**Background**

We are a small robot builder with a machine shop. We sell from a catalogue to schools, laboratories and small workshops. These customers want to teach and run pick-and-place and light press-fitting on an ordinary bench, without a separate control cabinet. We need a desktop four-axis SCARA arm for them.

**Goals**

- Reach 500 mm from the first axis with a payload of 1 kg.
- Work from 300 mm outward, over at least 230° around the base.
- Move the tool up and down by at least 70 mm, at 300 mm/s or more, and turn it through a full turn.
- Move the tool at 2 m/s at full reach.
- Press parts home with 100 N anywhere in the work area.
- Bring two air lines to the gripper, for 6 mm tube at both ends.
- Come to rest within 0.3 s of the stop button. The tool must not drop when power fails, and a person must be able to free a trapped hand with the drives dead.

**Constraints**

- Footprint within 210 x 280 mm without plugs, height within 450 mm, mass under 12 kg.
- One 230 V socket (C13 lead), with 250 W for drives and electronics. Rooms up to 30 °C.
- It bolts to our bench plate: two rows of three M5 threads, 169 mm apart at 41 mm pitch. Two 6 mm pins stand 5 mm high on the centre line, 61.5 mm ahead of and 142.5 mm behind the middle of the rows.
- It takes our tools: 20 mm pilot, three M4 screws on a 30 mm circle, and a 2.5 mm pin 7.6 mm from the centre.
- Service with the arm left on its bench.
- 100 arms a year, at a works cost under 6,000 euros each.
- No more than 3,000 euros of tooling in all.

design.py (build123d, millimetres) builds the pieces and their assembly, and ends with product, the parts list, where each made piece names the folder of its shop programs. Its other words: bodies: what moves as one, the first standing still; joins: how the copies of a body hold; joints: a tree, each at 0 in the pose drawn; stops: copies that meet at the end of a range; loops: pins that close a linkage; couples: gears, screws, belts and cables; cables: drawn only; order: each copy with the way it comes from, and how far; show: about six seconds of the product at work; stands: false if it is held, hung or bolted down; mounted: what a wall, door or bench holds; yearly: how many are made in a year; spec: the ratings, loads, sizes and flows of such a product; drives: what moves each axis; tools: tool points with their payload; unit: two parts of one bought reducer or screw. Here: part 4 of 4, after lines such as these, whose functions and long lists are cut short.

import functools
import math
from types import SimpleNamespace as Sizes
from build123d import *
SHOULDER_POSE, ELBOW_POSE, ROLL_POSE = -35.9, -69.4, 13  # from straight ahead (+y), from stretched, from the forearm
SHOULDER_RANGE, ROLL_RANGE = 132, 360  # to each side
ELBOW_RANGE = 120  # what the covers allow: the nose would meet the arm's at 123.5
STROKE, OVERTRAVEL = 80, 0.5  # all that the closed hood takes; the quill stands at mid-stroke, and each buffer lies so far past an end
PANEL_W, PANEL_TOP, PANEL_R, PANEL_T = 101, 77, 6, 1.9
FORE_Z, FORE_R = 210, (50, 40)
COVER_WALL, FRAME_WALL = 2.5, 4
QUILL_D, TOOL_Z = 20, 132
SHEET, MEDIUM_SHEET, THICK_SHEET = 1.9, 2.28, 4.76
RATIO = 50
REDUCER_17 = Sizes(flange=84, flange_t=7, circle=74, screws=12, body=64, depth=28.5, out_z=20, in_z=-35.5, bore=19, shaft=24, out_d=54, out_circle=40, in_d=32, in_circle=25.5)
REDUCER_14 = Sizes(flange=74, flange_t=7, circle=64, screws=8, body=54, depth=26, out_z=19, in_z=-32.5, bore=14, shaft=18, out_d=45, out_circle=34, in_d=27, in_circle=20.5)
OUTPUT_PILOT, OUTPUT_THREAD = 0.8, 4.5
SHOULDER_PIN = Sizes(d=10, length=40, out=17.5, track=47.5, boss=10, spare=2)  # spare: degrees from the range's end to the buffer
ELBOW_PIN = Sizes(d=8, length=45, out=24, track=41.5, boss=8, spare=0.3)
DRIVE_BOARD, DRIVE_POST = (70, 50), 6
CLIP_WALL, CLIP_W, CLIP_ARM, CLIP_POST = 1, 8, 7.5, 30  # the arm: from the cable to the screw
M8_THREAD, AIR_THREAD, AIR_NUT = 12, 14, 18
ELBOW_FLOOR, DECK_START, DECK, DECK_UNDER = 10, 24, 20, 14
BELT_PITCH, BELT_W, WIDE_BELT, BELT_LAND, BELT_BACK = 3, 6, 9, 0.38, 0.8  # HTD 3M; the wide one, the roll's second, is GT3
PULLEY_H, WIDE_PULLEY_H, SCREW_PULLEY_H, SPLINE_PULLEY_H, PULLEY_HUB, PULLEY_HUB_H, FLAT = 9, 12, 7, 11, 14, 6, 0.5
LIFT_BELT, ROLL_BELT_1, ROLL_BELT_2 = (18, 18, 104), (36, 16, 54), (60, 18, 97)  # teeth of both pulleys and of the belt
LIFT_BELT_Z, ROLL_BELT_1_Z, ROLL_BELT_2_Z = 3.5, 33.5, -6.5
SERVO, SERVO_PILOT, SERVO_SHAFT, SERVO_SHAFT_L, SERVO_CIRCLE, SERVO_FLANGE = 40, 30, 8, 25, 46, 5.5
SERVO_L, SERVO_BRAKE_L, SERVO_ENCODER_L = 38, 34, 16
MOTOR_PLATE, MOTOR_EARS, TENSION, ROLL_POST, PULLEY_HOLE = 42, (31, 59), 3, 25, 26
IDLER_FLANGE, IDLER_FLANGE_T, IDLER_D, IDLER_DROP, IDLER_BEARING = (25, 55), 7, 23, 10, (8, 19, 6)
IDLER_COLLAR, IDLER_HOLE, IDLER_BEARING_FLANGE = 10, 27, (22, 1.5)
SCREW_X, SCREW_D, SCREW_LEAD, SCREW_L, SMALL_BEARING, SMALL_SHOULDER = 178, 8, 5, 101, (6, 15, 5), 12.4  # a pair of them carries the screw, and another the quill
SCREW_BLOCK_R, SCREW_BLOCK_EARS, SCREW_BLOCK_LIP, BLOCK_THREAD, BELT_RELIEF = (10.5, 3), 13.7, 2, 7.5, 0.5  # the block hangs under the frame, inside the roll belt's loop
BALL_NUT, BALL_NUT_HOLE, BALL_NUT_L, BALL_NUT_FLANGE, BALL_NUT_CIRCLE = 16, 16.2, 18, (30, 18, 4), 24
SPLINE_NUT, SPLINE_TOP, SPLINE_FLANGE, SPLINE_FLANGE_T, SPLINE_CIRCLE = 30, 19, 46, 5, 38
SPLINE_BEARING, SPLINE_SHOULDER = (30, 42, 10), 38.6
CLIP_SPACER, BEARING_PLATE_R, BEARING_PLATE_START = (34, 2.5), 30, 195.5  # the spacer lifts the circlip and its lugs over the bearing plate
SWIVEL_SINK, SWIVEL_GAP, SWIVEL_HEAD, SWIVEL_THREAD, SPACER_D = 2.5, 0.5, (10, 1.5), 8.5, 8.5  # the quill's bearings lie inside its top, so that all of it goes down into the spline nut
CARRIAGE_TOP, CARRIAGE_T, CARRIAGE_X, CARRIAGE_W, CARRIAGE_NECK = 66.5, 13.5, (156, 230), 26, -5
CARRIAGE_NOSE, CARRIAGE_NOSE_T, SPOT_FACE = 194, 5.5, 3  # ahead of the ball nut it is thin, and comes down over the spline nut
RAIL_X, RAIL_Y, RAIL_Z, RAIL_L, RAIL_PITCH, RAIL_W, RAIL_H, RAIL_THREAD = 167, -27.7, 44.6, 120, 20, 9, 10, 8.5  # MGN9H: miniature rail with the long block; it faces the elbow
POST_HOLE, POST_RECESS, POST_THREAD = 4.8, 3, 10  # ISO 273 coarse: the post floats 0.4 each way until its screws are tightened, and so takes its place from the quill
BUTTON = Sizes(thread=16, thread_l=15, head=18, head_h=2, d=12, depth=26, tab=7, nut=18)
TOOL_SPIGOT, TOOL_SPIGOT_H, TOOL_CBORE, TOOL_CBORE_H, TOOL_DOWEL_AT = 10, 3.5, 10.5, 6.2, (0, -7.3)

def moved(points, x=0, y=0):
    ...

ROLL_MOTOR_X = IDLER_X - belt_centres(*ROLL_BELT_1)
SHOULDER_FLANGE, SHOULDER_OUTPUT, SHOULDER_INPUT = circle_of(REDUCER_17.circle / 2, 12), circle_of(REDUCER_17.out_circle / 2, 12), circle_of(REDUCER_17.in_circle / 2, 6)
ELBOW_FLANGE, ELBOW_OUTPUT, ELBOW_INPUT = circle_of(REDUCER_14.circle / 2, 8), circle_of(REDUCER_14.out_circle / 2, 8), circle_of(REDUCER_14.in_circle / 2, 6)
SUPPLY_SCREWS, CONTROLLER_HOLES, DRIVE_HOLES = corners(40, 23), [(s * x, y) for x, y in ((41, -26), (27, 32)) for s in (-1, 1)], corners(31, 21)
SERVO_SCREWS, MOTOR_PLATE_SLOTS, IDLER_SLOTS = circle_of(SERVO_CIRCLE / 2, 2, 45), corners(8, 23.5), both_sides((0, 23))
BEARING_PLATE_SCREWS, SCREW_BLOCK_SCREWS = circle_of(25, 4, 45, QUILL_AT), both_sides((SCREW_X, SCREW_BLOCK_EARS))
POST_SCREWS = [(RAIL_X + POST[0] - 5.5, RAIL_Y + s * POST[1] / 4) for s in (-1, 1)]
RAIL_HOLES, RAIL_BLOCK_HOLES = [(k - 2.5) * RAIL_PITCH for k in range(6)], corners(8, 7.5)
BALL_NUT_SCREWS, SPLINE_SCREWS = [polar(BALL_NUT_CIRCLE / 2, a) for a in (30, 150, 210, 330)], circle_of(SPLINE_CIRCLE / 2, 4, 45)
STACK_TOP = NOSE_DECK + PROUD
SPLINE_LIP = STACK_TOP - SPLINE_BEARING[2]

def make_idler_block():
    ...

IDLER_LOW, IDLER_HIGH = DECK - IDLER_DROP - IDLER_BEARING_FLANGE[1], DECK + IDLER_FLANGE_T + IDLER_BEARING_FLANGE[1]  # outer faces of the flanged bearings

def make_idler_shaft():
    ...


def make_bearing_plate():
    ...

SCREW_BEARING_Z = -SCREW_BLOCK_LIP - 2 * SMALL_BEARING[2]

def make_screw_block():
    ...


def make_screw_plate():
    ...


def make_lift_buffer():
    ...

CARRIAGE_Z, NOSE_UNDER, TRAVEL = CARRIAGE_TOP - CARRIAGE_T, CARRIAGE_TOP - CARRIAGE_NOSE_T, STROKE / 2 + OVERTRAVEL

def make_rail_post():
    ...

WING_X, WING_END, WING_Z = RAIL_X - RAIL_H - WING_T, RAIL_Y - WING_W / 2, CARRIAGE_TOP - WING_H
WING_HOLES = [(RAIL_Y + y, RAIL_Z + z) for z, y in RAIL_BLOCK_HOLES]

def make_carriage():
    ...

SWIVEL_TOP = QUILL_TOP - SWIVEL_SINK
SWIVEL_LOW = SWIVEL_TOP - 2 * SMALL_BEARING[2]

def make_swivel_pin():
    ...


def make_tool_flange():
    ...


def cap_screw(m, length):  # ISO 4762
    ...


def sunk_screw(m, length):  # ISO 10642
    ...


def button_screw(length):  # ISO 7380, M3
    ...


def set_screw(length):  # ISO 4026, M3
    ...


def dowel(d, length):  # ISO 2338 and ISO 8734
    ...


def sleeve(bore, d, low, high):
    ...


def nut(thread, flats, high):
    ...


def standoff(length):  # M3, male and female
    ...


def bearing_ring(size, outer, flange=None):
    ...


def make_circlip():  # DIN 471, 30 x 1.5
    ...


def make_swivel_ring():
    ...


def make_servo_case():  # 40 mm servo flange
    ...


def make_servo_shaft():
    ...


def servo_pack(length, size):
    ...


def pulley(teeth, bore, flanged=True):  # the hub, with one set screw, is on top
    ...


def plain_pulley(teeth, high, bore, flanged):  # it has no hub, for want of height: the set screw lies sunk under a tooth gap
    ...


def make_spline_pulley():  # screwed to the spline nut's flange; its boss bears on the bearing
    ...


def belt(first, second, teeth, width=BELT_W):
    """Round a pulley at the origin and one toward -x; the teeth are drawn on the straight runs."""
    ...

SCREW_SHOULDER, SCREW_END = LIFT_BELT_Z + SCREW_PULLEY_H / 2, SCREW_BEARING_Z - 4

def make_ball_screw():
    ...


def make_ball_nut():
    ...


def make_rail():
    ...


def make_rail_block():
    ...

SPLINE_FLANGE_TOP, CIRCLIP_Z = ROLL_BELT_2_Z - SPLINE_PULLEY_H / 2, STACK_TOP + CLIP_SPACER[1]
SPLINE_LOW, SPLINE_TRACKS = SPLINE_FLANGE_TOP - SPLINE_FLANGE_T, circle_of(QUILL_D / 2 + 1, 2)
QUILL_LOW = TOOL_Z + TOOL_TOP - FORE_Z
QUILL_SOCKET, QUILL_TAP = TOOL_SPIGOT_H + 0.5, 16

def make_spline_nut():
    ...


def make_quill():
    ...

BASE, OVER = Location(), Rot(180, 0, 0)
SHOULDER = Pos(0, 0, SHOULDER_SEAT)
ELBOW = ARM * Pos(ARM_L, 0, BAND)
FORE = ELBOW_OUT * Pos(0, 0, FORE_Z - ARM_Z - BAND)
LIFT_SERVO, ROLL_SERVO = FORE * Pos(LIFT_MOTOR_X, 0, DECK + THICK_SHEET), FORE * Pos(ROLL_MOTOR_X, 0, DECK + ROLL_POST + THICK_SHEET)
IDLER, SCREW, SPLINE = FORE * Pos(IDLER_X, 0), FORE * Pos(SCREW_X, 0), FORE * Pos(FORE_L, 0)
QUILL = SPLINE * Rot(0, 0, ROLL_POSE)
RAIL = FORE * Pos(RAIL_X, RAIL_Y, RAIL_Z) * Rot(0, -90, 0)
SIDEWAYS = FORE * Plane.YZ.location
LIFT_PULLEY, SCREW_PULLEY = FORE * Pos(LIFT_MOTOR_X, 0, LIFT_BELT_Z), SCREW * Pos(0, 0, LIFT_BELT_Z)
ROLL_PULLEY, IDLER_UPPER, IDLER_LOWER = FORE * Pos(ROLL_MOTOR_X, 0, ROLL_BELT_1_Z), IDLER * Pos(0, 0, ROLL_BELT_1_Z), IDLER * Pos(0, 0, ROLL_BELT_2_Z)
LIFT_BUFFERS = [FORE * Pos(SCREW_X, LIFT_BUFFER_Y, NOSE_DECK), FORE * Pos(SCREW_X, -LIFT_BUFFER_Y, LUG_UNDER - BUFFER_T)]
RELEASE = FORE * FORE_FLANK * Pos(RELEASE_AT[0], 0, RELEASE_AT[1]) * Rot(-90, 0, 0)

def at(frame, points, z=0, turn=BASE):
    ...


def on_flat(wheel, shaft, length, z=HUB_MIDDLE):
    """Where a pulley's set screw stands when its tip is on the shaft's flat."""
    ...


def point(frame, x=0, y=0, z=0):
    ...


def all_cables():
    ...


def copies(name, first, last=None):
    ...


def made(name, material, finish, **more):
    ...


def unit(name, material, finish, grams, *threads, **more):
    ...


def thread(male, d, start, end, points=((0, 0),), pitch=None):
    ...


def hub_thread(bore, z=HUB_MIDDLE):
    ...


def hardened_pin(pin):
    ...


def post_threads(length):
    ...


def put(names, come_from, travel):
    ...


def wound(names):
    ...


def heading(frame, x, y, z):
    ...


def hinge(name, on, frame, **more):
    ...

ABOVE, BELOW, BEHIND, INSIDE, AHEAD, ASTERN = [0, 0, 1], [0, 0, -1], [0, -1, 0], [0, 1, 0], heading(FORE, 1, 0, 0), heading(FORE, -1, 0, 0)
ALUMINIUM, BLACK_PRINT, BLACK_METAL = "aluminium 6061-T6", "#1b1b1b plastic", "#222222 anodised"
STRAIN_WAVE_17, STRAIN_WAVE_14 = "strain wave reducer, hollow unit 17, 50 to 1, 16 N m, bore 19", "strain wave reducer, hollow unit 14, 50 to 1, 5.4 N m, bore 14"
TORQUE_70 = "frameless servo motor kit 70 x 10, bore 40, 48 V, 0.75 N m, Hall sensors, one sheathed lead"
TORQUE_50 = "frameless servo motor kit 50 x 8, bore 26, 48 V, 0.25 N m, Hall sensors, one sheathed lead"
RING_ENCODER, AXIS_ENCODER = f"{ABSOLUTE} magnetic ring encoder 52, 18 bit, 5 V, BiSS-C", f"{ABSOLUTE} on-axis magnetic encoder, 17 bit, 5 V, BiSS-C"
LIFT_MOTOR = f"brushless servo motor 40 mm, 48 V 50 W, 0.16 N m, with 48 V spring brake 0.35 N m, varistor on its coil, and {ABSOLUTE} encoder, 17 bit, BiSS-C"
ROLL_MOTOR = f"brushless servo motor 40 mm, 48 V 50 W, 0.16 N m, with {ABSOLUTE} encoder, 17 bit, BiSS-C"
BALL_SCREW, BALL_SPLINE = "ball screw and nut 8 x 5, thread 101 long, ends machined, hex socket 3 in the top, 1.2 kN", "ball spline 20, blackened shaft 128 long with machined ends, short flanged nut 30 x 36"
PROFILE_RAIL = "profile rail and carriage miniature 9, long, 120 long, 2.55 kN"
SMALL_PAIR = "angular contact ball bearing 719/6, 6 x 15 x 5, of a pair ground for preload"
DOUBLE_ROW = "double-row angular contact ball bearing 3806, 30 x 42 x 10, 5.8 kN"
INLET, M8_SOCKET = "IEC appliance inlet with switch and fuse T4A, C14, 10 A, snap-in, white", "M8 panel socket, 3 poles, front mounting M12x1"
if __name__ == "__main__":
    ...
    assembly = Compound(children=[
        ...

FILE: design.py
        *[place * cap_screw(3, 10) for place in at(ROLL_SERVO, MOTOR_PLATE_SLOTS)],  # Output screw
        ROLL_SERVO * make_servo_case(),  # Roll motor-1
        ROLL_SERVO * make_servo_shaft(),  # Roll motor shaft-1
        ROLL_SERVO * Pos(0, 0, SERVO_L) * servo_pack(SERVO_ENCODER_L, SERVO),  # Roll motor encoder-1
        *[place * cap_screw(4, 10) for place in at(ROLL_SERVO, SERVO_SCREWS, SERVO_FLANGE)],  # Bracket screw
        *[place * standoff(ROLL_POST) for place in at(FORE, moved(MOTOR_PLATE_SLOTS, ROLL_MOTOR_X), DECK)],  # Roll motor post
        LIFT_PULLEY * pulley(LIFT_BELT[1], SERVO_SHAFT),  # Lift motor pulley-1
        on_flat(LIFT_PULLEY, SERVO_SHAFT, 4) * set_screw(4),  # Set screw-1
        SCREW_PULLEY * plain_pulley(LIFT_BELT[0], SCREW_PULLEY_H, SMALL_BEARING[0], False),  # Screw pulley-1
        on_flat(SCREW_PULLEY, SMALL_BEARING[0], 4, 0) * set_screw(4),  # Set screw-2
        ROLL_PULLEY * pulley(ROLL_BELT_1[1], SERVO_SHAFT),  # Roll motor pulley-1
        on_flat(ROLL_PULLEY, SERVO_SHAFT, 4) * set_screw(4),  # Set screw-3
        IDLER_UPPER * pulley(ROLL_BELT_1[0], IDLER_BEARING[0], False),  # Idler upper pulley-1
        on_flat(IDLER_UPPER, IDLER_BEARING[0], 4) * set_screw(4),  # Set screw-4
        IDLER_LOWER * plain_pulley(ROLL_BELT_2[1], WIDE_PULLEY_H, IDLER_BEARING[0], True),  # Idler lower pulley-1
        on_flat(IDLER_LOWER, IDLER_BEARING[0], 3, 0) * set_screw(3),  # Short set screw-1
        QUILL * Pos(0, 0, ROLL_BELT_2_Z) * make_spline_pulley(),  # Spline pulley-1
        SCREW * Pos(0, 0, LIFT_BELT_Z) * belt(*LIFT_BELT),  # Lift belt-1
        IDLER * Pos(0, 0, ROLL_BELT_1_Z) * belt(*ROLL_BELT_1),  # First roll belt-1
        SPLINE * Pos(0, 0, ROLL_BELT_2_Z) * belt(*ROLL_BELT_2, WIDE_BELT),  # Second roll belt-1
        IDLER * Pos(0, 0, DECK) * make_idler_block(),  # Idler block-1
        *[place * cap_screw(3, 12) for place in at(IDLER, IDLER_SLOTS, DECK + IDLER_FLANGE_T)],  # Mount screw
        IDLER * Pos(0, 0, IDLER_LOW) * bearing_ring(IDLER_BEARING, True, IDLER_BEARING_FLANGE),  # Idler bearing outer ring-1
        IDLER * Pos(0, 0, IDLER_LOW) * bearing_ring(IDLER_BEARING, False),  # Idler bearing inner ring-1
        IDLER * Pos(0, 0, IDLER_HIGH) * OVER * bearing_ring(IDLER_BEARING, True, IDLER_BEARING_FLANGE),  # Idler bearing outer ring-2
        IDLER * Pos(0, 0, IDLER_HIGH) * OVER * bearing_ring(IDLER_BEARING, False),  # Idler bearing inner ring-2
        IDLER * make_idler_shaft(),  # Idler shaft-1

        IDLER * sleeve(IDLER_BEARING[0] + 0.1, IDLER_COLLAR + 0.5, IDLER_HIGH, ROLL_BELT_1_Z - PULLEY_H / 2),  # Idler shim-1
        SCREW * make_ball_screw(),  # Ball screw-1
        SCREW * Pos(0, 0, CARRIAGE_Z) * make_ball_nut(),  # Ball nut-1
        FORE * make_screw_block(),  # Screw block-1
        *[SCREW * Pos(0, 0, SCREW_BEARING_Z + k * SMALL_BEARING[2]) * bearing_ring(SMALL_BEARING, True) for k in (1, 0)],  # Screw bearing outer ring
        *[SCREW * Pos(0, 0, SCREW_BEARING_Z + k * SMALL_BEARING[2]) * bearing_ring(SMALL_BEARING, False) for k in (1, 0)],  # Screw bearing inner ring
        SCREW * sleeve(SMALL_BEARING[0] + 0.1, SPACER_D, -SCREW_BLOCK_LIP, LIFT_BELT_Z - SCREW_PULLEY_H / 2),  # Screw spacer-1
        SCREW * Pos(0, 0, SCREW_BEARING_Z - 3) * nut(6, 10, 3),  # Screw lock nut-1
        FORE * Pos(0, 0, SCREW_BEARING_Z - SHEET) * make_screw_plate(),  # Screw plate-1
        *[place * button_screw(20) for place in at(FORE, SCREW_BLOCK_SCREWS, SCREW_BEARING_Z - SHEET, OVER)],  # Block screw
        SPLINE * Pos(0, 0, SPLINE_LIP) * bearing_ring(SPLINE_BEARING, True),  # Spline bearing outer ring-1
        SPLINE * Pos(0, 0, SPLINE_LIP) * bearing_ring(SPLINE_BEARING, False),  # Spline bearing inner ring-1
        FORE * Pos(0, 0, STACK_TOP) * make_bearing_plate(),  # Bearing plate-1
        *[place * cap_screw(3, 8) for place in at(FORE, BEARING_PLATE_SCREWS, STACK_TOP + SHEET)],  # Short screw
        *[place * make_lift_buffer() for place in LIFT_BUFFERS],  # Lift buffer
        QUILL * make_spline_nut(),  # Spline nut-1
        *[place * sunk_screw(3, 12) for place in at(QUILL, SPLINE_SCREWS, SPLINE_LOW, OVER)],  # Spline screw
        QUILL * sleeve(SPLINE_NUT + 0.1, CLIP_SPACER[0], STACK_TOP, CIRCLIP_Z),  # Circlip spacer-1
        QUILL * Pos(0, 0, CIRCLIP_Z) * make_circlip(),  # Spline circlip-1
        FORE * make_rail_post(),  # Rail post-1
        *[place * cap_screw(4, 16) for place in at(FORE, POST_SCREWS, POST_RECESS, OVER)],  # Post screw
        RAIL * make_rail(),  # Lift rail-1
        *[place * cap_screw(3, 10) for place in at(RAIL, [(x, 0) for x in RAIL_HOLES], 3)],  # Output screw
        RAIL * make_rail_block(),  # Lift rail block-1
        FORE * make_carriage(),  # Carriage-1
        *[place * button_screw(8) for place in at(SIDEWAYS, WING_HOLES, WING_X, OVER)],  # Retaining screw
        *[place * button_screw(14) for place in at(SCREW, BALL_NUT_SCREWS, CARRIAGE_TOP - SPOT_FACE)],  # Ball nut screw
        SPLINE * make_swivel_pin(),  # Swivel pin-1
        *[SPLINE * Pos(0, 0, SWIVEL_LOW + k * SMALL_BEARING[2]) * bearing_ring(SMALL_BEARING, True) for k in (0, 1)],  # Quill bearing outer ring
        *[SPLINE * Pos(0, 0, SWIVEL_LOW + k * SMALL_BEARING[2]) * bearing_ring(SMALL_BEARING, False) for k in (0, 1)],  # Quill bearing inner ring
        SPLINE * sleeve(SMALL_BEARING[0] + 0.1, SPACER_D, SWIVEL_TOP, NOSE_UNDER),  # Swivel spacer-1
        SPLINE * Pos(0, 0, CARRIAGE_TOP - SPOT_FACE) * cap_screw(3, 10),  # Output screw-30
        QUILL * make_quill(),  # Quill-1
        QUILL * Pos(0, 0, SWIVEL_TOP) * make_swivel_ring(),  # Swivel retaining ring-1
        QUILL * Pos(0, 0, TOOL_Z - FORE_Z) * make_tool_flange(),  # Tool flange-1
        QUILL * Pos(*TOOL_DOWEL_AT, QUILL_LOW - 4) * dowel(3, 8),  # Tool dowel-1
        QUILL * Pos(0, 0, TOOL_Z - FORE_Z + TOOL_CBORE_H) * OVER * cap_screw(6, 16),  # Tool screw-1
    ])

product = {
    "name": "Desktop SCARA arm",
    "yearly": 100,
    "pieces": {
        "Base plate": made("Base plate", ALUMINIUM, BLACK_METAL),
        "Base shell": made("Base shell", "resin", BLACK_PRINT),
        "Shell sleeve": unit("headed compression limiter M6, 9 x 10, head 13", "brass", "brass", 3.1),
        "Shell screw": {"bought": "ISO4762 M6x16", "finish": "blackened steel"},
        "Cover insert": {"bought": "INSERT M3x6"},
        "Box screw": {"bought": "ISO4762 M3x10"},
        "Rear panel": made("Rear panel", "aluminium 5052-H32", BLACK_METAL),
        "Panel insert": {"bought": "INSERT M2x4"},
        "Panel screw": {"bought": "ISO10642 M2x6", "finish": "grey steel"},
        "Mains inlet": unit(INLET, "PA6", "white plastic", 27),
        "Mains rocker": unit(INLET, "PC", "#a00018 plastic", 1.5),
        "USB socket": unit("USB-C panel socket, snap-in, with lead", "PA6", "white plastic", 3),
        "RJ45 socket": unit("RJ45 panel socket, snap-in, with lead", "PA6", "white plastic", 6),
        "Signal socket": unit(M8_SOCKET, "brass", "nickel", 11, thread(True, M8_THREAD, 0, -9, pitch=1)),
        "Signal socket contacts": unit(M8_SOCKET, "PA6", "dark grey plastic", 2),
        "Stop socket": unit(M8_SOCKET + ", red", "brass", "#b83a3a paint", 11, thread(True, M8_THREAD, 0, -9, pitch=1)),
        "Stop socket contacts": unit(M8_SOCKET + ", red", "PA6", "dark grey plastic", 2),
        "Socket nut": unit("hex lock nut M12x1, 15 across flats, 2.5 high", "brass", "nickel", 1.7, thread(False, M8_THREAD, 0, 2.5, pitch=1)),
        "Air bulkhead": unit("push-in bulkhead fitting 6 to 4 mm, M14x1", "brass", "nickel", 20, thread(True, AIR_THREAD, -PANEL_T, 8, pitch=1)),
        "Air bulkhead nut": unit("hex lock nut M14x1, 18 across flats, 5 high", "brass", "nickel", 5, thread(False, AIR_THREAD, 0, 5, pitch=1)),
        "Power supply": unit("enclosed power supply 85-264 V to 48 V 250 W, 5.2 A, 102 x 62 x 40, 94 % efficient, cooled through its base, with terminal cover", "aluminium", "aluminium", 320, thread(False, 3, 0, 5, SUPPLY_SCREWS)),
        "Sunk screw": {"bought": "ISO10642 M3x10"},
        "Earth tag": unit("ring terminal M4, 1.5 mm2", "copper", "tin", 0.8),
        "Toothed washer": unit("toothed lock washer DIN 6797 A 4.3", "spring steel", "zinc steel", 0.14),
        "Earth screw": {"bought": "ISO4762 M4x6"},
        "Bonding screw": {"bought": "ISO4762 M4x8"},
        "Earth stud": unit("weld stud M4 x 10, ISO 13918 PT, aluminium", "aluminium 5052-H32", "aluminium", 0.3, thread(True, 4, 2, 10)),
        "Earth nut": {"bought": "ISO4032 M4"},
        "Brake chopper": unit("shunt regulator for 48 V drives, opens at 53 V, 300 W peak, 20 W on a plate, 60 x 20 x 15", "aluminium", "aluminium", 42),
        "Short screw": {"bought": "ISO4762 M3x8"},
        "Controller tray": made("Controller tray", "aluminium 5052-H32", "aluminium"),
        "Tray standoff": {"bought": "STANDOFF M3x5"},
        "Base door": made("Base door", "resin", BLACK_PRINT),
        "Short insert": {"bought": "INSERT M3x4"},
        "Fan": unit("axial fan 40 x 40 x 10, 12 V, 1 W, 12 m3/h", "PBT-GF30", "black plastic", 14),
        "Fan screw": {"bought": "ISO7380 M3x14"},
        "Controller board": made("Controller board", "FR4", "green plastic"),
        "Board screw": {"bought": "ISO7380 M3x5"},
        "Board post": unit("male-female hexagon standoff M3 x 6 + 6, 5.5 across flats, brass", "brass", "brass", 1.41, post_threads(DRIVE_POST)),
        "Drive board": made("Drive board", "FR4", "green plastic"),
        "Pedestal": made("Pedestal", ALUMINIUM, "aluminium"),
        "Pedestal dowel": {"bought": "ISO2338 4x10"},
        "Pedestal diamond pin": unit("diamond locating pin with collar, shank 4, head 3.98, hardened, press-in", "hardened steel, 60 HRC", "ground steel", 0.9),
        "Pedestal screw": {"bought": "ISO4762 M4x12"},
        "Shoulder stop pin": hardened_pin(SHOULDER_PIN),
        "Shoulder buffer": made("Shoulder buffer", "rubber", "black rubber"),
        "Cable clip": unit("P-clip for 5.5 mm cable, band 8 wide, nylon, M3", "PA6", "black plastic", 0.3),
        "Clip screw": {"bought": "ISO7380 M3x6"},
        "Shoulder reducer housing": unit(STRAIN_WAVE_17, "alloy steel", "grey steel", 680),
        "Shoulder reducer output": unit(STRAIN_WAVE_17, "bearing steel", "bright steel", 200, thread(False, 3, REDUCER_17.out_z, REDUCER_17.out_z - OUTPUT_THREAD, SHOULDER_OUTPUT)),
        "Shoulder reducer input": unit(STRAIN_WAVE_17, "alloy steel", "bright steel", 120, thread(False, 3, REDUCER_17.in_z, REDUCER_17.in_z + OUTPUT_THREAD, SHOULDER_INPUT)),
        "Reducer screw": {"bought": "ISO4762 M3x14"},
        "Shoulder stator": unit(TORQUE_70, "laminated silicon steel", "steel", 89.2),
        "Shoulder windings": unit(TORQUE_70, "copper, potted", "copper", 102.9),
        "Shoulder Hall board": unit(TORQUE_70, "glass-epoxy board", "green", 2.9),
        "Shoulder rotor": unit(TORQUE_70, "steel ring with neodymium magnets", "nickel", 71.6),
        "Shoulder rotor shaft": made("Shoulder rotor shaft", ALUMINIUM, "aluminium"),
        "Shoulder bearing cap": made("Shoulder bearing cap", ALUMINIUM, "aluminium"),
        "Shoulder rotor bearing outer ring": unit("thin section bearing 40 x 52 x 7, radial", "bearing steel", "ground steel", 19),
        "Shoulder rotor bearing inner ring": unit("thin section bearing 40 x 52 x 7, radial", "bearing steel", "ground steel", 13),
        "Long screw": {"bought": "ISO4762 M3x16"},
        "Shoulder encoder ring": unit(RING_ENCODER, "stainless steel 430", "black rubber", 18),
        "Shoulder encoder reader": unit(RING_ENCODER, "glass-epoxy board", "green", 4),
        "Arm frame": made("Arm frame", ALUMINIUM, "brushed aluminium"),
        "Output screw": {"bought": "ISO4762 M3x10"},
        "Wire tube": made("Wire tube", "PA12", BLACK_PRINT),
        "Arm cover": made("Arm cover", "PA12", BLACK_PRINT),
        "Arm cover screw": {"bought": "ISO10642 M4x30", "finish": "stainless steel"},
        "Arm cover short screw": {"bought": "ISO10642 M4x25", "finish": "stainless steel"},
        "Belly cover": made("Belly cover", "PA12", BLACK_PRINT),
        "Belly hatch": made("Belly hatch", "PA12", BLACK_PRINT),
        "Loop ferrule": made("Loop ferrule", "acetal (POM)", BLACK_PRINT),
        "Loop collar": made("Loop collar", "acetal (POM)", BLACK_PRINT),
        "Collar screw": {"bought": "ISO7380 M3x10"},
        "Elbow reducer housing": unit(STRAIN_WAVE_14, "alloy steel", "grey steel", 483),
        "Elbow reducer output": unit(STRAIN_WAVE_14, "bearing steel", "bright steel", 142, thread(False, 3, REDUCER_14.out_z, REDUCER_14.out_z - OUTPUT_THREAD, ELBOW_OUTPUT)),
        "Elbow reducer input": unit(STRAIN_WAVE_14, "alloy steel", "bright steel", 74, thread(False, 3, REDUCER_14.in_z, REDUCER_14.in_z + OUTPUT_THREAD, ELBOW_INPUT)),
        "Elbow stator": unit(TORQUE_50, "laminated silicon steel", "steel", 39.6),
        "Elbow windings": unit(TORQUE_50, "copper, potted", "copper", 43),
        "Elbow Hall board": unit(TORQUE_50, "glass-epoxy board", "green", 1.9),
        "Elbow rotor": unit(TORQUE_50, "steel ring with neodymium magnets", "nickel", 32.5),
        "Elbow rotor shaft": made("Elbow rotor shaft", ALUMINIUM, "aluminium"),
        "Elbow rotor screw": {"bought": "ISO4762 M3x18"},
        "Elbow motor cup": made("Elbow motor cup", ALUMINIUM, "aluminium"),
        "Elbow wave washer": unit("wave spring washer for bearing 624, 12.6 x 10 x 0.2, 15 N", "spring steel", "bright steel", 0.072, flexible=True),
        "Mount screw": {"bought": "ISO4762 M3x12"},
        "Elbow rotor bearing outer ring": {"bought": "BEARING 686"},
        "Elbow rotor bearing inner ring": {"bought": "BEARING 686"},
        "Elbow encoder magnet": unit("encoder magnet 4 x 4, N35SH, magnetised across its diameter", "neodymium", "nickel", 0.38),
        "Elbow encoder": unit(AXIS_ENCODER, "PBT-GF30", "black plastic", 5),
        "Encoder screw": {"bought": "ISO4762 M2x6"},
        "Elbow ring": made("Elbow ring", ALUMINIUM, "aluminium"),
        "Ring dowel": {"bought": "ISO2338 4x10"},
        "Elbow buffer": made("Elbow buffer", "rubber", "black rubber"),
        "Forearm frame": made("Forearm frame", ALUMINIUM, "brushed aluminium"),
        "Elbow stop pin": hardened_pin(ELBOW_PIN),
        "Hood": made("Hood", "resin", BLACK_PRINT),
        "Hood screw": {"bought": "ISO4762 M3x20"},
        "Brake release button": unit("panel push button 16 mm, momentary, flush, two changeover contacts, 3 A", "stainless steel 304", "stainless steel", 16, thread(True, BUTTON.thread, 0, -BUTTON.thread_l, pitch=1)),
        "Brake release nut": unit("hex lock nut M16x1, 18 across flats, 3 high", "brass", "nickel", 2.4, thread(False, BUTTON.thread, 0, 3, pitch=1)),
        "Nose cover": made("Nose cover", "PA12", BLACK_PRINT),
        "Elbow skirt": made("Elbow skirt", "PA12", BLACK_PRINT),
        "Quill wiper": unit("wiper ring 20 x 26 x 2.5, NBR", "rubber NBR", "black rubber", 0.7),
        "Tool air elbow": unit("push-in bulkhead elbow 6 to 4 mm, swivelling, M14x1, 10 bar", "brass", "nickel", 22, thread(True, AIR_THREAD, COVER_WALL, -8, pitch=1)),
        "Tool air nut": unit("hex lock nut M14x1, 18 across flats, 5 high", "brass", "nickel", 5, thread(False, AIR_THREAD, 0, 5, pitch=1)),
        "Board bracket": made("Board bracket", "aluminium 5052-H32", "aluminium"),
        "Bracket screw": {"bought": "ISO4762 M4x10"},
        "Clinch standoff": {"bought": "STANDOFF M3x8"},
        "Clip post": unit("male-female hexagon standoff M3 x 30 + 6, 5.5 across flats, brass", "brass", "brass", 6.68, post_threads(CLIP_POST)),
        "Motor plate": made("Motor plate", ALUMINIUM, "aluminium"),
        "Lift motor": unit(LIFT_MOTOR, "aluminium, steel and copper", "black paint", 255),
        "Lift motor shaft": unit(LIFT_MOTOR, "steel", "bright steel", 23),
        "Lift brake": unit(LIFT_MOTOR, "steel and copper", "zinc steel", 200),
        "Lift motor encoder": unit(LIFT_MOTOR, "PBT-GF30", "dark red plastic", 30),
        "Roll motor": unit(ROLL_MOTOR, "aluminium, steel and copper", "black paint", 255),
        "Roll motor shaft": unit(ROLL_MOTOR, "steel", "bright steel", 23),
        "Roll motor encoder": unit(ROLL_MOTOR, "PBT-GF30", "dark red plastic", 30),
        "Roll motor post": unit("male-female hexagon standoff M3 x 25 + 6, 5.5 across flats, brass", "brass", "brass", 5.57, post_threads(ROLL_POST)),
        "Lift motor pulley": unit("timing pulley HTD 3M, 18 teeth, 6 mm belt, bore 8", "aluminium", "aluminium", 6, hub_thread(SERVO_SHAFT)),
        "Set screw": {"bought": "ISO4026 M3x4"},
        "Screw pulley": unit("timing pulley HTD 3M, 18 teeth, 6 mm belt, bore 6, no flanges, no hub", "aluminium", "aluminium", 3.2, hub_thread(SMALL_BEARING[0], 0)),
        "Roll motor pulley": unit("timing pulley HTD 3M, 16 teeth, 6 mm belt, bore 8", "aluminium", "aluminium", 5, hub_thread(SERVO_SHAFT)),
        "Idler upper pulley": unit("timing pulley HTD 3M, 36 teeth, 6 mm belt, bore 8, no flanges", "aluminium", "aluminium", 21, hub_thread(IDLER_BEARING[0])),
        "Idler lower pulley": unit("timing pulley GT3 3M, 18 teeth, 9 mm belt, bore 8, no hub", "aluminium", "aluminium", 5.5, hub_thread(IDLER_BEARING[0], 0)),
        "Short set screw": {"bought": "ISO4026 M3x3"},
        "Spline pulley": unit("timing pulley GT3 3M, 60 teeth, 9 mm belt, bore 30, no flanges", "aluminium", "aluminium", 53, thread(False, 3, -SPLINE_PULLEY_H / 2, SPLINE_PULLEY_H / 2, SPLINE_SCREWS)),
        "Lift belt": unit("timing belt round-tooth 3 mm, 6 wide, endless, 312 long, 104 teeth", "rubber", "black rubber", 4, flexible=True),
        "First roll belt": unit("timing belt round-tooth 3 mm, 6 wide, endless, 162 long, 54 teeth", "rubber", "black rubber", 2, flexible=True),
        "Second roll belt": unit("timing belt round-tooth 3 mm, 9 wide, endless, 291 long, 97 teeth, GT3", "rubber", "black rubber", 6, flexible=True),
        "Idler block": made("Idler block", ALUMINIUM, "aluminium"),
        "Idler bearing outer ring": unit("flanged ball bearing F698, 8 x 19 x 6", "bearing steel", "ground steel", 5.8),
        "Idler bearing inner ring": unit("flanged ball bearing F698, 8 x 19 x 6", "bearing steel", "ground steel", 2.6),
        "Idler shaft": made("Idler shaft", "stainless steel 303", "stainless steel"),
        "Idler shim": unit("shim ring 8 x 10.5 x 0.5", "steel", "bright steel", 0.1),
        "Ball screw": unit(BALL_SCREW, "bearing steel", "bright steel", 40, thread(True, SCREW_D, SCREW_SHOULDER, SCREW_SHOULDER + SCREW_L, pitch=SCREW_LEAD), thread(True, 6, SCREW_END, SCREW_BEARING_Z + 1, pitch=0.75)),
        "Ball nut": unit(BALL_SCREW, "bearing steel", "grey steel", 28, thread(False, SCREW_D, -BALL_NUT_FLANGE[2], BALL_NUT_L - BALL_NUT_FLANGE[2], pitch=SCREW_LEAD), thread(False, 3, 0, -BALL_NUT_FLANGE[2], BALL_NUT_SCREWS)),
        "Screw bearing outer ring": unit(SMALL_PAIR, "bearing steel", "ground steel", 2.6),
        "Screw bearing inner ring": unit(SMALL_PAIR, "bearing steel", "ground steel", 1.3),
        "Screw spacer": unit("spacer sleeve 6 x 8.5 x 2", "steel", "bright steel", 0.43),
        "Screw lock nut": {"bought": "ISO4035 M6x0.75"},
        "Spline bearing outer ring": unit(DOUBLE_ROW, "bearing steel", "ground steel", 22),
        "Spline bearing inner ring": unit(DOUBLE_ROW, "bearing steel", "ground steel", 15),
        "Bearing plate": made("Bearing plate", ALUMINIUM, "aluminium"),
        "Screw block": made("Screw block", ALUMINIUM, "aluminium"),
        "Screw plate": made("Screw plate", ALUMINIUM, "aluminium"),
        "Block screw": {"bought": "ISO7380 M3x20"},
        "Lift buffer": made("Lift buffer", "rubber", "black rubber"),
        "Spline nut": unit(BALL_SPLINE, "bearing steel", "grey steel", 134),
        "Spline screw": {"bought": "ISO10642 M3x12"},
        "Circlip spacer": unit("spacer ring 30 x 34 x 2.5", "steel", "bright steel", 3.8),
        "Spline circlip": unit("external circlip 30 x 1.5", "spring steel", "blackened steel", 3.3, flexible=True),
        "Rail post": made("Rail post", ALUMINIUM, "aluminium"),
        "Post screw": {"bought": "ISO4762 M4x16"},
        "Lift rail": unit(PROFILE_RAIL, "stainless steel 420", "ground steel", 46),
        "Lift rail block": unit(PROFILE_RAIL, "stainless steel 420", "ground steel", 26, thread(False, 3, RAIL_H, RAIL_H - 3.2, RAIL_BLOCK_HOLES)),
        "Carriage": made("Carriage", ALUMINIUM, "aluminium"),
        "Ball nut screw": {"bought": "ISO7380 M3x14"},
        "Quill bearing outer ring": unit(SMALL_PAIR, "bearing steel", "ground steel", 2.6),
        "Quill bearing inner ring": unit(SMALL_PAIR, "bearing steel", "ground steel", 1.3),
        "Swivel pin": made("Swivel pin", "stainless steel 303", "stainless steel"),
        "Swivel spacer": unit("spacer sleeve 6 x 8.5 x 3", "steel", "bright steel", 0.65),
        "Swivel retaining ring": unit("internal spiral retaining ring for a 15 bore, 0.6 thick", "spring steel", "blackened steel", 0.3, flexible=True),
        "Retaining screw": {"bought": "ISO7380 M3x8"},
        "Quill": unit(BALL_SPLINE, "bearing steel", "blackened steel", 285, thread(False, 6, QUILL_LOW + QUILL_SOCKET, QUILL_LOW + QUILL_TAP)),
        "Tool flange": made("Tool flange", ALUMINIUM, BLACK_METAL),
        "Tool dowel": {"bought": "ISO2338 3x8"},
        "Tool screw": {"bought": "ISO4762 M6x16", "finish": "blackened steel"},
    },
    "bodies": {
        "base": ["Base plate-1"],
        "arm": [*copies("Sunk screw", 5, 13), *copies("Board screw", 11, 14), *copies("Board post", 4, 7), "Drive board-2", "Shoulder reducer output-1",
            *copies("Reducer screw", 13, 32), "Arm frame-1", "Shoulder stop pin-1", *copies("Output screw", 5, 7), "Wire tube-1", *copies("Short screw", 9, 10), "Arm cover-1",
            *copies("Arm cover screw", 1, 4), *copies("Arm cover short screw", 1, 2), "Belly cover-1", "Belly hatch-1", "Loop ferrule-1", "Loop collar-1",
            *copies("Collar screw", 1, 3), "Elbow reducer housing-1", "Elbow stator-1", "Elbow windings-1", "Elbow Hall board-1", "Elbow motor cup-1", "Elbow wave washer-1",
            *copies("Mount screw", 1, 4), "Elbow rotor bearing outer ring-1", "Elbow encoder-1", *copies("Encoder screw", 1, 2), "Elbow ring-1", *copies("Ring dowel", 1, 2),
            *copies("Elbow buffer", 1, 2), *copies("Cable clip", 2, 3), *copies("Clip screw", 2, 3)],
        "forearm": [*copies("Cover insert", 7, 10), *copies("Sunk screw", 14, 17), *copies("Short screw", 11, 14), *copies("Board screw", 15, 21),
            *copies("Drive board", 3, 4), "Cable clip-4", "Clip screw-4", *copies("Output screw", 8, 29), "Loop ferrule-2", "Loop collar-2",
            *copies("Collar screw", 4, 6), "Elbow reducer output-1", "Forearm frame-1", "Elbow stop pin-1", "Hood-1", *copies("Hood screw", 1, 4), "Nose cover-1", "Elbow skirt-1",
            "Brake release button-1", "Brake release nut-1",
            "Quill wiper-1", *copies("Tool air elbow", 1, 2), *copies("Tool air nut", 1, 2), "Board bracket-1", *copies("Bracket screw", 1, 6),
            *copies("Clinch standoff", 1, 8), "Clip post-1", *copies("Motor plate", 1, 2), "Lift motor-1", "Lift brake-1", "Lift motor encoder-1", "Roll motor-1",
            "Roll motor encoder-1", *copies("Roll motor post", 1, 4), "Lift belt-1", "First roll belt-1", "Second roll belt-1", "Idler block-1", *copies("Mount screw", 5, 6),
            *copies("Idler bearing outer ring", 1, 2), *copies("Screw bearing outer ring", 1, 2), "Spline bearing outer ring-1", "Screw block-1",
            "Bearing plate-1", "Screw plate-1", *copies("Block screw", 1, 2), *copies("Lift buffer", 1, 2), "Rail post-1", *copies("Post screw", 1, 2), "Lift rail-1"],
        "shoulder rotor": [*copies("Short screw", 3, 8), "Shoulder reducer input-1", "Shoulder rotor-1", "Shoulder rotor shaft-1", "Shoulder rotor bearing inner ring-1",
            "Shoulder encoder ring-1"],
        "elbow rotor": ["Elbow reducer input-1", "Elbow rotor-1", "Elbow rotor shaft-1", *copies("Elbow rotor screw", 1, 6), "Elbow rotor bearing inner ring-1",
            "Elbow encoder magnet-1"],
        "lift motor": ["Lift motor shaft-1", "Lift motor pulley-1", "Set screw-1"],
        "roll motor": ["Roll motor shaft-1", "Set screw-3", "Roll motor pulley-1"],
        "ball screw": ["Set screw-2", "Screw pulley-1", "Ball screw-1", *copies("Screw bearing inner ring", 1, 2), "Screw spacer-1", "Screw lock nut-1"],
        "idler": ["Set screw-4", "Short set screw-1", "Idler upper pulley-1", "Idler lower pulley-1", *copies("Idler bearing inner ring", 1, 2), "Idler shaft-1", "Idler shim-1"],
        "spline nut": [*copies("Spline screw", 1, 4), "Spline pulley-1", "Spline bearing inner ring-1", "Spline nut-1", "Circlip spacer-1", "Spline circlip-1"],
        "carriage": [*copies("Retaining screw", 3, 6), "Ball nut-1", "Lift rail block-1", "Carriage-1", *copies("Ball nut screw", 1, 4),
            *copies("Quill bearing inner ring", 1, 2), "Swivel pin-1", "Swivel spacer-1", "Output screw-30"],
        "quill": [*copies("Quill bearing outer ring", 1, 2), "Quill-1", "Swivel retaining ring-1", "Tool flange-1", "Tool dowel-1", "Tool screw-1"],
    },
    "joins": [  # screws and nuts in metal go in with medium threadlocker
        *[[insert, "Base shell-1", "glue"] for insert in [*copies("Cover insert", 1, 6), *copies("Panel insert", 1, 4), *copies("Shell sleeve", 1, 4)]],  # with epoxy, as resin doesn't melt
        *[[insert, "Base door-1", "glue"] for insert in copies("Short insert", 1, 8)],
        *[[insert, "Hood-1", "glue"] for insert in copies("Cover insert", 7, 10)],
        *[[socket, "Rear panel-1", "snap"] for socket in ["Mains inlet-1", *copies("USB socket", 1, 2), *copies("RJ45 socket", 1, 2)]],
        ["Earth stud-1", "Rear panel-1", "weld"],  # by capacitor discharge, before anodising; it leaves no mark outside
        ["Earth stud-2", "Controller tray-1", "weld"],
        *[[pin, "Pedestal-1", "press"] for pin in ("Pedestal dowel-1", "Pedestal diamond pin-1")],
        *[[pin, "Arm frame-1", "press"] for pin in [*copies("Ring dowel", 1, 2), "Shoulder stop pin-1"]],
        *[[post, "Controller tray-1", "press"] for post in copies("Tray standoff", 1, 4)],  # their heads are clinched into the sheet
        *[[post, "Board bracket-1", "press"] for post in copies("Clinch standoff", 1, 8)],  # their heads are clinched into the sheet
        *[[ring, "Forearm frame-1", "press"] for ring in ("Elbow stop pin-1", "Spline bearing outer ring-1")],
        *[[ring, "Screw block-1", "press"] for ring in copies("Screw bearing outer ring", 1, 2)],
        *[[ring, "Idler block-1", "press"] for ring in copies("Idler bearing outer ring", 1, 2)],
        *[[ring, "Quill-1", "press"] for ring in copies("Quill bearing outer ring", 1, 2)],
        ["Spline bearing inner ring-1", "Spline nut-1", "press"],  # a k5 seat, drawn at its nominal size
        *[[ring, "Idler shaft-1", "press"] for ring in copies("Idler bearing inner ring", 1, 2)],  # a k5 seat, drawn at its nominal size
        ["Shoulder stator-1", "Pedestal-1", "glue"], ["Shoulder rotor-1", "Shoulder rotor shaft-1", "glue"], ["Shoulder encoder ring-1", "Shoulder rotor shaft-1", "glue"],
        ["Shoulder rotor bearing outer ring-1", "Shoulder bearing cap-1", "glue"], ["Shoulder rotor bearing inner ring-1", "Shoulder rotor shaft-1", "glue"],
        ["Elbow stator-1", "Elbow motor cup-1", "glue"], ["Elbow rotor-1", "Elbow rotor shaft-1", "glue"], ["Elbow encoder magnet-1", "Elbow rotor shaft-1", "glue"],
        ["Elbow rotor bearing inner ring-1", "Elbow rotor shaft-1", "press"],  # the outer ring floats, so the cup comes off over it
        ["Signal socket contacts-1", "Signal socket-1", "press"], ["Stop socket contacts-1", "Stop socket-1", "press"],
        ["Quill wiper-1", "Nose cover-1", "glue"], ["Tool dowel-1", "Tool flange-1", "press"],
        ["Shoulder buffer-1", "Pedestal-1", "glue"], *[[buffer, "Arm frame-1", "glue"] for buffer in copies("Elbow buffer", 1, 2)],
        ["Lift buffer-1", "Forearm frame-1", "glue"], ["Lift buffer-2", "Rail post-1", "glue"],
    ],
    "joints": [
        hinge("shoulder", "base", SHOULDER, moves="arm", range=[-SHOULDER_RANGE - SHOULDER_POSE, SHOULDER_RANGE - SHOULDER_POSE]),
        hinge("elbow", "arm", ELBOW, moves="forearm", range=[-ELBOW_RANGE - ELBOW_POSE, ELBOW_RANGE - ELBOW_POSE]),
        {"name": "lift", "type": "slide", "on": "forearm", "moves": "carriage", "at": point(RAIL), "axis": ABOVE, "range": [-STROKE / 2, STROKE / 2]},
        hinge("roll", "forearm", SPLINE, moves="spline nut", range=[-ROLL_RANGE - ROLL_POSE, ROLL_RANGE - ROLL_POSE]),
        {"name": "spline", "type": "slide", "on": "spline nut", "moves": "quill", "at": point(SPLINE), "axis": ABOVE, "range": [-STROKE / 2, STROKE / 2]},
        hinge("shoulder rotor", "base", SHOULDER),
        hinge("elbow rotor", "arm", ELBOW),
        hinge("ball screw", "forearm", SCREW),
        hinge("lift motor", "forearm", LIFT_SERVO),
        hinge("idler", "forearm", IDLER),
        hinge("roll motor", "forearm", ROLL_SERVO),
    ],
    "loops": [{"between": ["carriage", "quill"], "at": point(SPLINE, 0, 0, SWIVEL_TOP - SMALL_BEARING[2]), "axis": ABOVE}],
    "stops": [
        {"joint": "lift", "at": -TRAVEL, "between": ["Carriage-1", "Lift buffer-1"]},
        {"joint": "lift", "at": TRAVEL, "between": ["Carriage-1", "Lift buffer-2"]},
    ],
    "couples": [
        {"follows": "shoulder rotor", "drive": "shoulder", "ratio": -RATIO, "between": ["Shoulder reducer input-1", "Shoulder reducer output-1"], "unit": True},
        {"follows": "elbow rotor", "drive": "elbow", "ratio": -RATIO, "between": ["Elbow reducer input-1", "Elbow reducer output-1"], "unit": True},
        {"follows": "ball screw", "drive": "lift", "ratio": -360 / SCREW_LEAD, "between": ["Ball screw-1", "Ball nut-1"], "unit": True},
        {"follows": "lift motor", "drive": "ball screw", "between": ["Lift motor pulley-1", "Screw pulley-1"], "belt": "Lift belt-1"},
        {"follows": "idler", "drive": "roll", "between": ["Idler lower pulley-1", "Spline pulley-1"], "belt": "Second roll belt-1"},
        {"follows": "roll motor", "drive": "idler", "between": ["Roll motor pulley-1", "Idler upper pulley-1"], "belt": "First roll belt-1"},
    ],
    "drives": [
        {"joint": "shoulder", "by": ["Shoulder stator-1", "Shoulder rotor-1"], "rated": 16, "peak": 34, "speed": 300, "brake": False},  # the reducer's limits
        {"joint": "elbow", "by": ["Elbow stator-1", "Elbow rotor-1"], "rated": 5.4, "peak": 18, "speed": 500, "brake": False},
        {"joint": "lift", "by": ["Lift motor-1", "Lift motor shaft-1"], "rated": 100, "peak": 170, "speed": 400, "brake": True},  # the drive holds the current to this; the rail block bears 2.6 times its moment
        {"joint": "roll", "by": ["Roll motor-1", "Roll motor shaft-1"], "rated": 1.05, "peak": 3.2, "speed": 1875, "brake": False},
    ],
    "tools": [{"on": "Tool flange-1", "at": point(QUILL, 0, 0, TOOL_Z - FORE_Z), "payload_kg": 1}],

    # Mains 85-264 V, 3 A: inlet, fuse and two-pole switch to the supply's live (brown) and neutral (blue), each in a sleeve.
    # Earth goes to a screw of its own in the base plate; from a second screw there, wires go to the supply's earth terminal and to the studs of rear panel and controller tray.
    # 48 V, 5.2 A (8 A for seconds): supply to the controller, and through its 10 A fuse and two transistor switches in a row, which close softly, to all four drives.
    # Braking gives back up to 15 J: the brake chopper, on Drive board-1's second bus plug and so behind the switches, leads it into the base plate.
    # 24 V, 0.3 A, 5 V, 0.5 A and 3.3 V: made on the controller, for the stop circuit, the signal socket and the processor; they stay on at a stop.
    # 12 V, 5 V (0.6 A each) and 3.3 V: made on each drive board, for gate drivers, fan, sensors and processor.
    # Shoulder motor (7 A), Hall sensors, ring encoder and fan (12 V, 1 W): Drive board-1 in the door, on its own cable from the controller.
    # Elbow motor (3.4 A), Hall sensors and encoder: Drive board-2, on a hybrid cable through the shoulder.
    # Lift motor (1.6 A), encoder and brake (48 V, 0.13 A, through the release button at rest): Drive board-3, on a hybrid cable from Drive board-2 through the loop.
    # Roll motor (1.6 A) and encoder: Drive board-4, chained from Drive board-3. Each hybrid cable carries 48 V and CAN.
    # Stop socket: 24 V, out to the stop button and back through its two contacts. When they open, the drives brake, and each contact acts on one of the two switches
    # through a timer of its own, which opens it after 0.35 to 0.5 s, whatever the processor does; the brake's spring then shuts. Each switch is read back before a restart.
    # Brake release: 48 V, 0.13 A, from ahead of both switches, through a 0.5 A fuse and a pair of its own to the button in the hood. While that is held, both its poles
    # take the coil off Drive board-3 and on to this pair: the quill is then moved by hand, with the drives dead and no processor at work.
    # In a mains failure a hex key in the ball screw's top turns the brake through.
    # Signal socket: 24 V, and one line that is an input, or switches the gripper's valve (0.2 A) in the air supply to the rear panel.
    # The four drive boards are alike: only the lift's uses its brake plug, only the shoulder's its fan plug, and their lamps are seen with the covers off.
    "cables": all_cables(),
    # For service the robot stays on its table: the controller slides out behind the rear panel, the shoulder's drive and the fan come off with the door,
    # the hatch opens the elbow's drive, the nose comes down off the belts, and the hood slides up the harness.
    # With the arm off, shell and pedestal are unscrewed from above; only the supply's screws lie under the base plate.
    "order": [
        {"group": "shoulder rotor", "steps": [put(["Shoulder rotor shaft-1"], ABOVE, 10), put(["Shoulder rotor-1"], BELOW, 40)]},
        {"group": "bearing cap", "steps": [put(["Shoulder bearing cap-1"], ABOVE, 10), put(["Shoulder rotor bearing outer ring-1", "Shoulder rotor bearing inner ring-1"], ABOVE, 15)]},
        {"group": "shoulder", "steps": [
            put(["Pedestal-1"], ABOVE, 10),
            put(["Shoulder stator-1", "Shoulder windings-1", "Shoulder Hall board-1"], BELOW, 100),
            put(["Shoulder reducer housing-1", "Shoulder reducer output-1", "Shoulder reducer input-1"], ABOVE, 60),
            put(copies("Reducer screw", 1, 12), ABOVE, 30),
            put(["Shoulder buffer-1"], ABOVE, 25),
            put(["@shoulder rotor"], BELOW, 105),
            put(copies("Short screw", 3, 8), BELOW, 105),
            put(["@bearing cap"], BELOW, 80),
            put(copies("Long screw", 1, 4), BELOW, 85),
            put(["Shoulder encoder ring-1"], BELOW, 65),
            put(copies("Board post", 2, 3), BELOW, 70),
            put(["Shoulder encoder reader-1"], BELOW, 60),
            put(copies("Board screw", 9, 10), BELOW, 65),
            put(["Pedestal dowel-1", "Pedestal diamond pin-1"], BELOW, 10)]},
        {"group": "panel", "steps": [
            put(["Rear panel-1"], BEHIND, 10),
            put(["Earth stud-1"], INSIDE, 10),
            put(["Earth tag-2"], INSIDE, 12),
            put(["Toothed washer-2"], INSIDE, 12),
            put(["Earth nut-1"], INSIDE, 12),
            put(["Signal socket-1", "Signal socket contacts-1"], BEHIND, 20),
            put(["Stop socket-1", "Stop socket contacts-1"], BEHIND, 20),
            put(copies("Socket nut", 1, 2), INSIDE, 20),
            put(copies("Air bulkhead", 1, 2), INSIDE, 20),
            put(copies("Air bulkhead nut", 1, 2), BEHIND, 20),
            put([*copies("USB socket", 1, 2), *copies("RJ45 socket", 1, 2)], BEHIND, 25),
            put(["Mains inlet-1", "Mains rocker-1"], BEHIND, 35)]},
        {"group": "shell", "steps": [put(["Base shell-1"], ABOVE, 10), put(copies("Shell sleeve", 1, 4), ABOVE, 90), put(copies("Panel insert", 1, 4), BEHIND, 10),
                                     put(copies("Cover insert", 1, 2), BEHIND, 40), put(copies("Cover insert", 3, 6), INSIDE, 30)]},
        {"group": "controller", "steps": [put(["Controller tray-1"], ABOVE, 10), put(["Earth stud-2"], BELOW, 10), put(copies("Tray standoff", 1, 4), BELOW, 20),
                                          put(["Earth tag-3"], BELOW, 12), put(["Toothed washer-3"], BELOW, 12), put(["Earth nut-2"], BELOW, 12),
                                          put(["Controller board-1"], ABOVE, 10), put(copies("Board screw", 1, 4), ABOVE, 20)]},
        {"group": "door", "steps": [put(["Base door-1"], INSIDE, 10), put(copies("Short insert", 1, 8), BEHIND, 20), put(["Drive board-1", "Fan-1"], BEHIND, 20),
                                    put([*copies("Board screw", 5, 8), *copies("Fan screw", 1, 4)], BEHIND, 25)]},
        {"group": "elbow rotor", "steps": [put(["Elbow rotor shaft-1"], ABOVE, 10), put(["Elbow rotor-1"], BELOW, 30), put(["Elbow rotor bearing outer ring-1", "Elbow rotor bearing inner ring-1"], BELOW, 10),
                                           put(["Elbow encoder magnet-1"], BELOW, 10)]},
        {"group": "elbow stator", "steps": [put(["Elbow motor cup-1"], ABOVE, 10), put(["Elbow wave washer-1"], ABOVE, 30), put(["Elbow stator-1", "Elbow windings-1", "Elbow Hall board-1"], ABOVE, 30)]},
        {"group": "arm", "steps": [
            put(["Arm frame-1"], ABOVE, 10),
            put(["Elbow reducer housing-1", "Elbow reducer output-1", "Elbow reducer input-1"], ABOVE, 40),
            put(copies("Reducer screw", 25, 32), ABOVE, 30),
            put(["Shoulder stop pin-1"], BELOW, 25),
            put(copies("Ring dowel", 1, 2), ABOVE, 25),
            put(["Elbow ring-1"], ABOVE, 30),
            put(copies("Output screw", 5, 7), ABOVE, 30),
            put(copies("Elbow buffer", 1, 2), ABOVE, 30),
            put(["@elbow rotor"], BELOW, 20),
            put(copies("Elbow rotor screw", 1, 6), BELOW, 35),
            put(["@elbow stator"], BELOW, 35),
            put(copies("Mount screw", 1, 4), BELOW, 30),
            put(["Elbow encoder-1"], BELOW, 10),
            put(copies("Encoder screw", 1, 2), BELOW, 10),
            put(copies("Board post", 4, 7), BELOW, 35),
            put(["Drive board-2"], BELOW, 30),
            put(copies("Board screw", 11, 14), BELOW, 30),
            put(["Belly cover-1"], BELOW, 30),
            put(copies("Sunk screw", 5, 8), BELOW, 35),
            put(["Belly hatch-1"], BELOW, 30),
            put(copies("Sunk screw", 9, 13), BELOW, 35)]},
        {"group": "arm cover", "steps": [put(["Arm cover-1"], ABOVE, 10), put(["Loop ferrule-1"], ABOVE, 10), put(["Loop collar-1"], ABOVE, 15), put(copies("Collar screw", 1, 3), BELOW, 20)]},
        {"group": "spline nut", "steps": [put(["Spline nut-1"], ABOVE, 10), put(["Spline pulley-1"], ABOVE, 50), put(copies("Spline screw", 1, 4), BELOW, 15)]},
        {"group": "idler shaft", "steps": [put(["Idler shaft-1"], ABOVE, 10), put(["Idler bearing outer ring-1", "Idler bearing inner ring-1"], ABOVE, 45)]},
        {"group": "idler", "steps": [
            put(["Idler block-1"], ABOVE, 10),
            put(["@idler shaft"], BELOW, 40),
            put(["Idler bearing outer ring-2", "Idler bearing inner ring-2"], ABOVE, 25),  # with a sleeve that bears on both rings
            put(["Idler shim-1"], ABOVE, 20),
            put(["Idler upper pulley-1"], ABOVE, 20),
            put(["Set screw-4"], AHEAD, 20),
            put(["Idler lower pulley-1"], BELOW, 20),
            put(["Short set screw-1"], AHEAD, 10)]},
        {"group": "lift motor", "steps": [
            put(["Motor plate-1"], ABOVE, 10),
            put(["Lift motor-1", "Lift motor shaft-1", "Lift brake-1", "Lift motor encoder-1"], ABOVE, 30),
            put(copies("Bracket screw", 3, 4), ABOVE, 100),
            put(["Lift motor pulley-1"], BELOW, 20),
            put(["Set screw-1"], AHEAD, 20)]},
        {"group": "roll motor", "steps": [
            put(["Motor plate-2"], ABOVE, 10),
            put(["Roll motor-1", "Roll motor shaft-1", "Roll motor encoder-1"], ABOVE, 30),
            put(copies("Bracket screw", 5, 6), ABOVE, 65),
            put(["Roll motor pulley-1"], BELOW, 20),
            put(["Set screw-3"], AHEAD, 20)]},
        {"group": "screw block", "steps": [
            put(["Screw block-1"], ABOVE, 10),
            put(["Screw bearing outer ring-1", "Screw bearing inner ring-1"], BELOW, 15),
            put(["Screw bearing outer ring-2", "Screw bearing inner ring-2"], BELOW, 10)]},
        {"group": "ball screw", "steps": [
            put(["Ball screw-1", "Ball nut-1"], ABOVE, 10),
            put(["Screw pulley-1"], BELOW, 25),
            put(["Set screw-2"], AHEAD, 10),
            put(["Screw spacer-1"], BELOW, 20),
            put(["@screw block"], BELOW, 20),
            put(["Screw lock nut-1"], BELOW, 10)]},
        {"group": "swivel", "steps": [
            put(["Swivel pin-1"], ABOVE, 10),
            put(["Quill bearing outer ring-1", "Quill bearing inner ring-1"], ABOVE, 15),
            put(["Quill bearing outer ring-2", "Quill bearing inner ring-2"], ABOVE, 10)]},
        {"group": "quill", "steps": [put(["Quill-1"], ABOVE, 10), put(["@swivel"], ABOVE, 20), put(["Swivel retaining ring-1"], ABOVE, 10), put(["Swivel spacer-1"], ABOVE, 10)]},
        {"group": "slide", "steps": [
            put(["Rail post-1"], ABOVE, 10),
            put(["Lift buffer-2"], BELOW, 10),
            put(["Lift rail-1"], ASTERN, 15),
            put(copies("Output screw", 24, 29), ASTERN, 20),
            put(["Lift rail block-1"], BELOW, 85),
            put(["Carriage-1"], heading(FORE, 0, 1, 0), 30),
            put(copies("Retaining screw", 3, 6), ASTERN, 12)]},
        {"group": "nose", "steps": [put(["Nose cover-1"], ABOVE, 10), put(["Quill wiper-1"], BELOW, 10), put(copies("Tool air elbow", 1, 2), ABOVE, 30), put(copies("Tool air nut", 1, 2), BELOW, 12)]},
        {"group": "forearm", "steps": [
            put(["Forearm frame-1"], ABOVE, 10),
            put(["Elbow stop pin-1"], BELOW, 30),
            put(["Spline bearing outer ring-1", "Spline bearing inner ring-1"], ABOVE, 45),
            put(["Bearing plate-1", "Lift buffer-1"], ABOVE, 35),
            put(copies("Short screw", 11, 14), ABOVE, 40),
            put(["@ball screw"], BELOW, 130),
            put(["Screw plate-1"], BELOW, 10),
            put(copies("Block screw", 1, 2), BELOW, 25),
            put(["@spline nut"], BELOW, 40),
            put(["Circlip spacer-1"], ABOVE, 35),
            put(["Spline circlip-1"], ABOVE, 35),
            put(["@idler"], ABOVE, 60),
            put(copies("Mount screw", 5, 6), ABOVE, 30),
            put(["@lift motor"], ABOVE, 45),
            put(copies("Output screw", 16, 19), ABOVE, 110),
            put(copies("Roll motor post", 1, 4), ABOVE, 30),
            put(["@roll motor"], ABOVE, 30),
            put(copies("Output screw", 20, 23), ABOVE, 70),
            wound(["Lift belt-1", "First roll belt-1", "Second roll belt-1"]),  # each is hung on its flanged pulley and slid on to the plain one while motors and idler are loose, then tensioned in the slots
            put(["@quill"], BELOW, 85),
            put(["@slide"], ABOVE, 130),
            put([*copies("Ball nut screw", 1, 4), "Output screw-30"], ABOVE, 60),
            put(copies("Post screw", 1, 2), BELOW, 40),  # tightened with the quill run right down, where it is stiffest; then those of the screw's block
            put(["Elbow skirt-1"], BELOW, 30),
            put(copies("Sunk screw", 14, 17), BELOW, 15)]},
        {"group": "boards", "steps": [put(["Board bracket-1"], ABOVE, 10), put(copies("Clinch standoff", 1, 8), ASTERN, 25), put(copies("Drive board", 3, 4), AHEAD, 10), put([*copies("Board screw", 15, 21), "Clip post-1"], AHEAD, 20),
                                      put(["Cable clip-4"], AHEAD, 10), put(["Clip screw-4"], AHEAD, 10)]},
        {"group": "hood", "steps": [put(["Hood-1"], ABOVE, 10), put(copies("Cover insert", 7, 10), BELOW, 10), put(["Loop ferrule-2"], ABOVE, 10), put(["Loop collar-2"], ABOVE, 15), put(copies("Collar screw", 4, 6), BELOW, 110),
                                    put(["Brake release button-1"], heading(RELEASE, 0, 0, 1), 40), put(["Brake release nut-1"], heading(RELEASE, 0, 0, -1), 35)]},
        {"group": "tool flange", "steps": [put(["Tool flange-1"], ABOVE, 10), put(["Tool dowel-1"], ABOVE, 10)]},
        put(["Base plate-1"], ABOVE, 10),
        put(["Board post-1"], ABOVE, 10),
        put(["Cable clip-1"], ABOVE, 10),
        put(["Clip screw-1"], ABOVE, 10),
        put(["@shoulder"], ABOVE, 20),
        put(copies("Pedestal screw", 1, 4), ABOVE, 20),
        put(["Power supply-1"], ABOVE, 10),
        put(copies("Sunk screw", 1, 4), BELOW, 15),
        put(["Earth tag-1"], ABOVE, 10),
        put(["Toothed washer-1"], ABOVE, 10),
        put(["Earth screw-1"], ABOVE, 10),
        *[put([tag], ABOVE, 10) for tag in copies("Earth tag", 4, 6)],
        put(["Toothed washer-4"], ABOVE, 10),
        put(["Bonding screw-1"], ABOVE, 10),
        put(["Brake chopper-1"], ABOVE, 10),
        put(copies("Short screw", 1, 2), ABOVE, 20),
        put(["@shell"], ABOVE, 160),
        put(copies("Shell screw", 1, 4), ABOVE, 90),
        put(copies("Box screw", 1, 2), ABOVE, 90),
        put(["@door"], INSIDE, 35),
        put(copies("Output screw", 1, 4), INSIDE, 25),
        put(["@controller"], BEHIND, 110),
        put(copies("Retaining screw", 1, 2), BEHIND, 40),
        put(["@panel"], BEHIND, 35),
        put(copies("Panel screw", 1, 4), BEHIND, 15),
        put(["@arm"], ABOVE, 35),
        put(copies("Reducer screw", 13, 24), ABOVE, 50),
        put(["Wire tube-1"], ABOVE, 145),
        put(copies("Short screw", 9, 10), ABOVE, 45),
        put(copies("Cable clip", 2, 3), ABOVE, 15),
        put(copies("Clip screw", 2, 3), ABOVE, 20),
        put(["@arm cover"], ABOVE, 35),
        put([*copies("Arm cover screw", 1, 4), *copies("Arm cover short screw", 1, 2)], ABOVE, 35),
        put(["@forearm"], ABOVE, 30),
        put(copies("Output screw", 8, 15), ABOVE, 45),
        put(["@boards"], ABOVE, 40),
        put(copies("Bracket screw", 1, 2), ABOVE, 45),
        put(["@hood"], ABOVE, 115),
        put(["@nose"], BELOW, 90),
        put(copies("Hood screw", 1, 4), BELOW, 50),
        put(["@tool flange"], BELOW, 12),
        put(["Tool screw-1"], BELOW, 25),
    ],
    "show": [
        {"move": {"lift": -STROKE / 2}, "seconds": 0.6},
        {"move": {"lift": STROKE / 2}, "seconds": 0.6},
        {"move": {"shoulder": 85, "elbow": 135, "roll": -180}, "seconds": 1.7},
        {"move": {"lift": -STROKE / 2}, "seconds": 0.6},
        {"move": {"lift": STROKE / 2}, "seconds": 0.6},
        {"move": {"shoulder": 0, "elbow": 0, "roll": 0}, "seconds": 1.7},
        {"move": {"lift": 0}, "seconds": 0.4},
    ],
    "stands": False,
    "mounted": ["Base plate-1"],
    "spec": {"grams": 10000, "volts": 230, "watts": 250,
             "loads": [{"on": "Tool flange-1", "newtons": 100, "way": ABOVE}]},  # pressing a part home
}
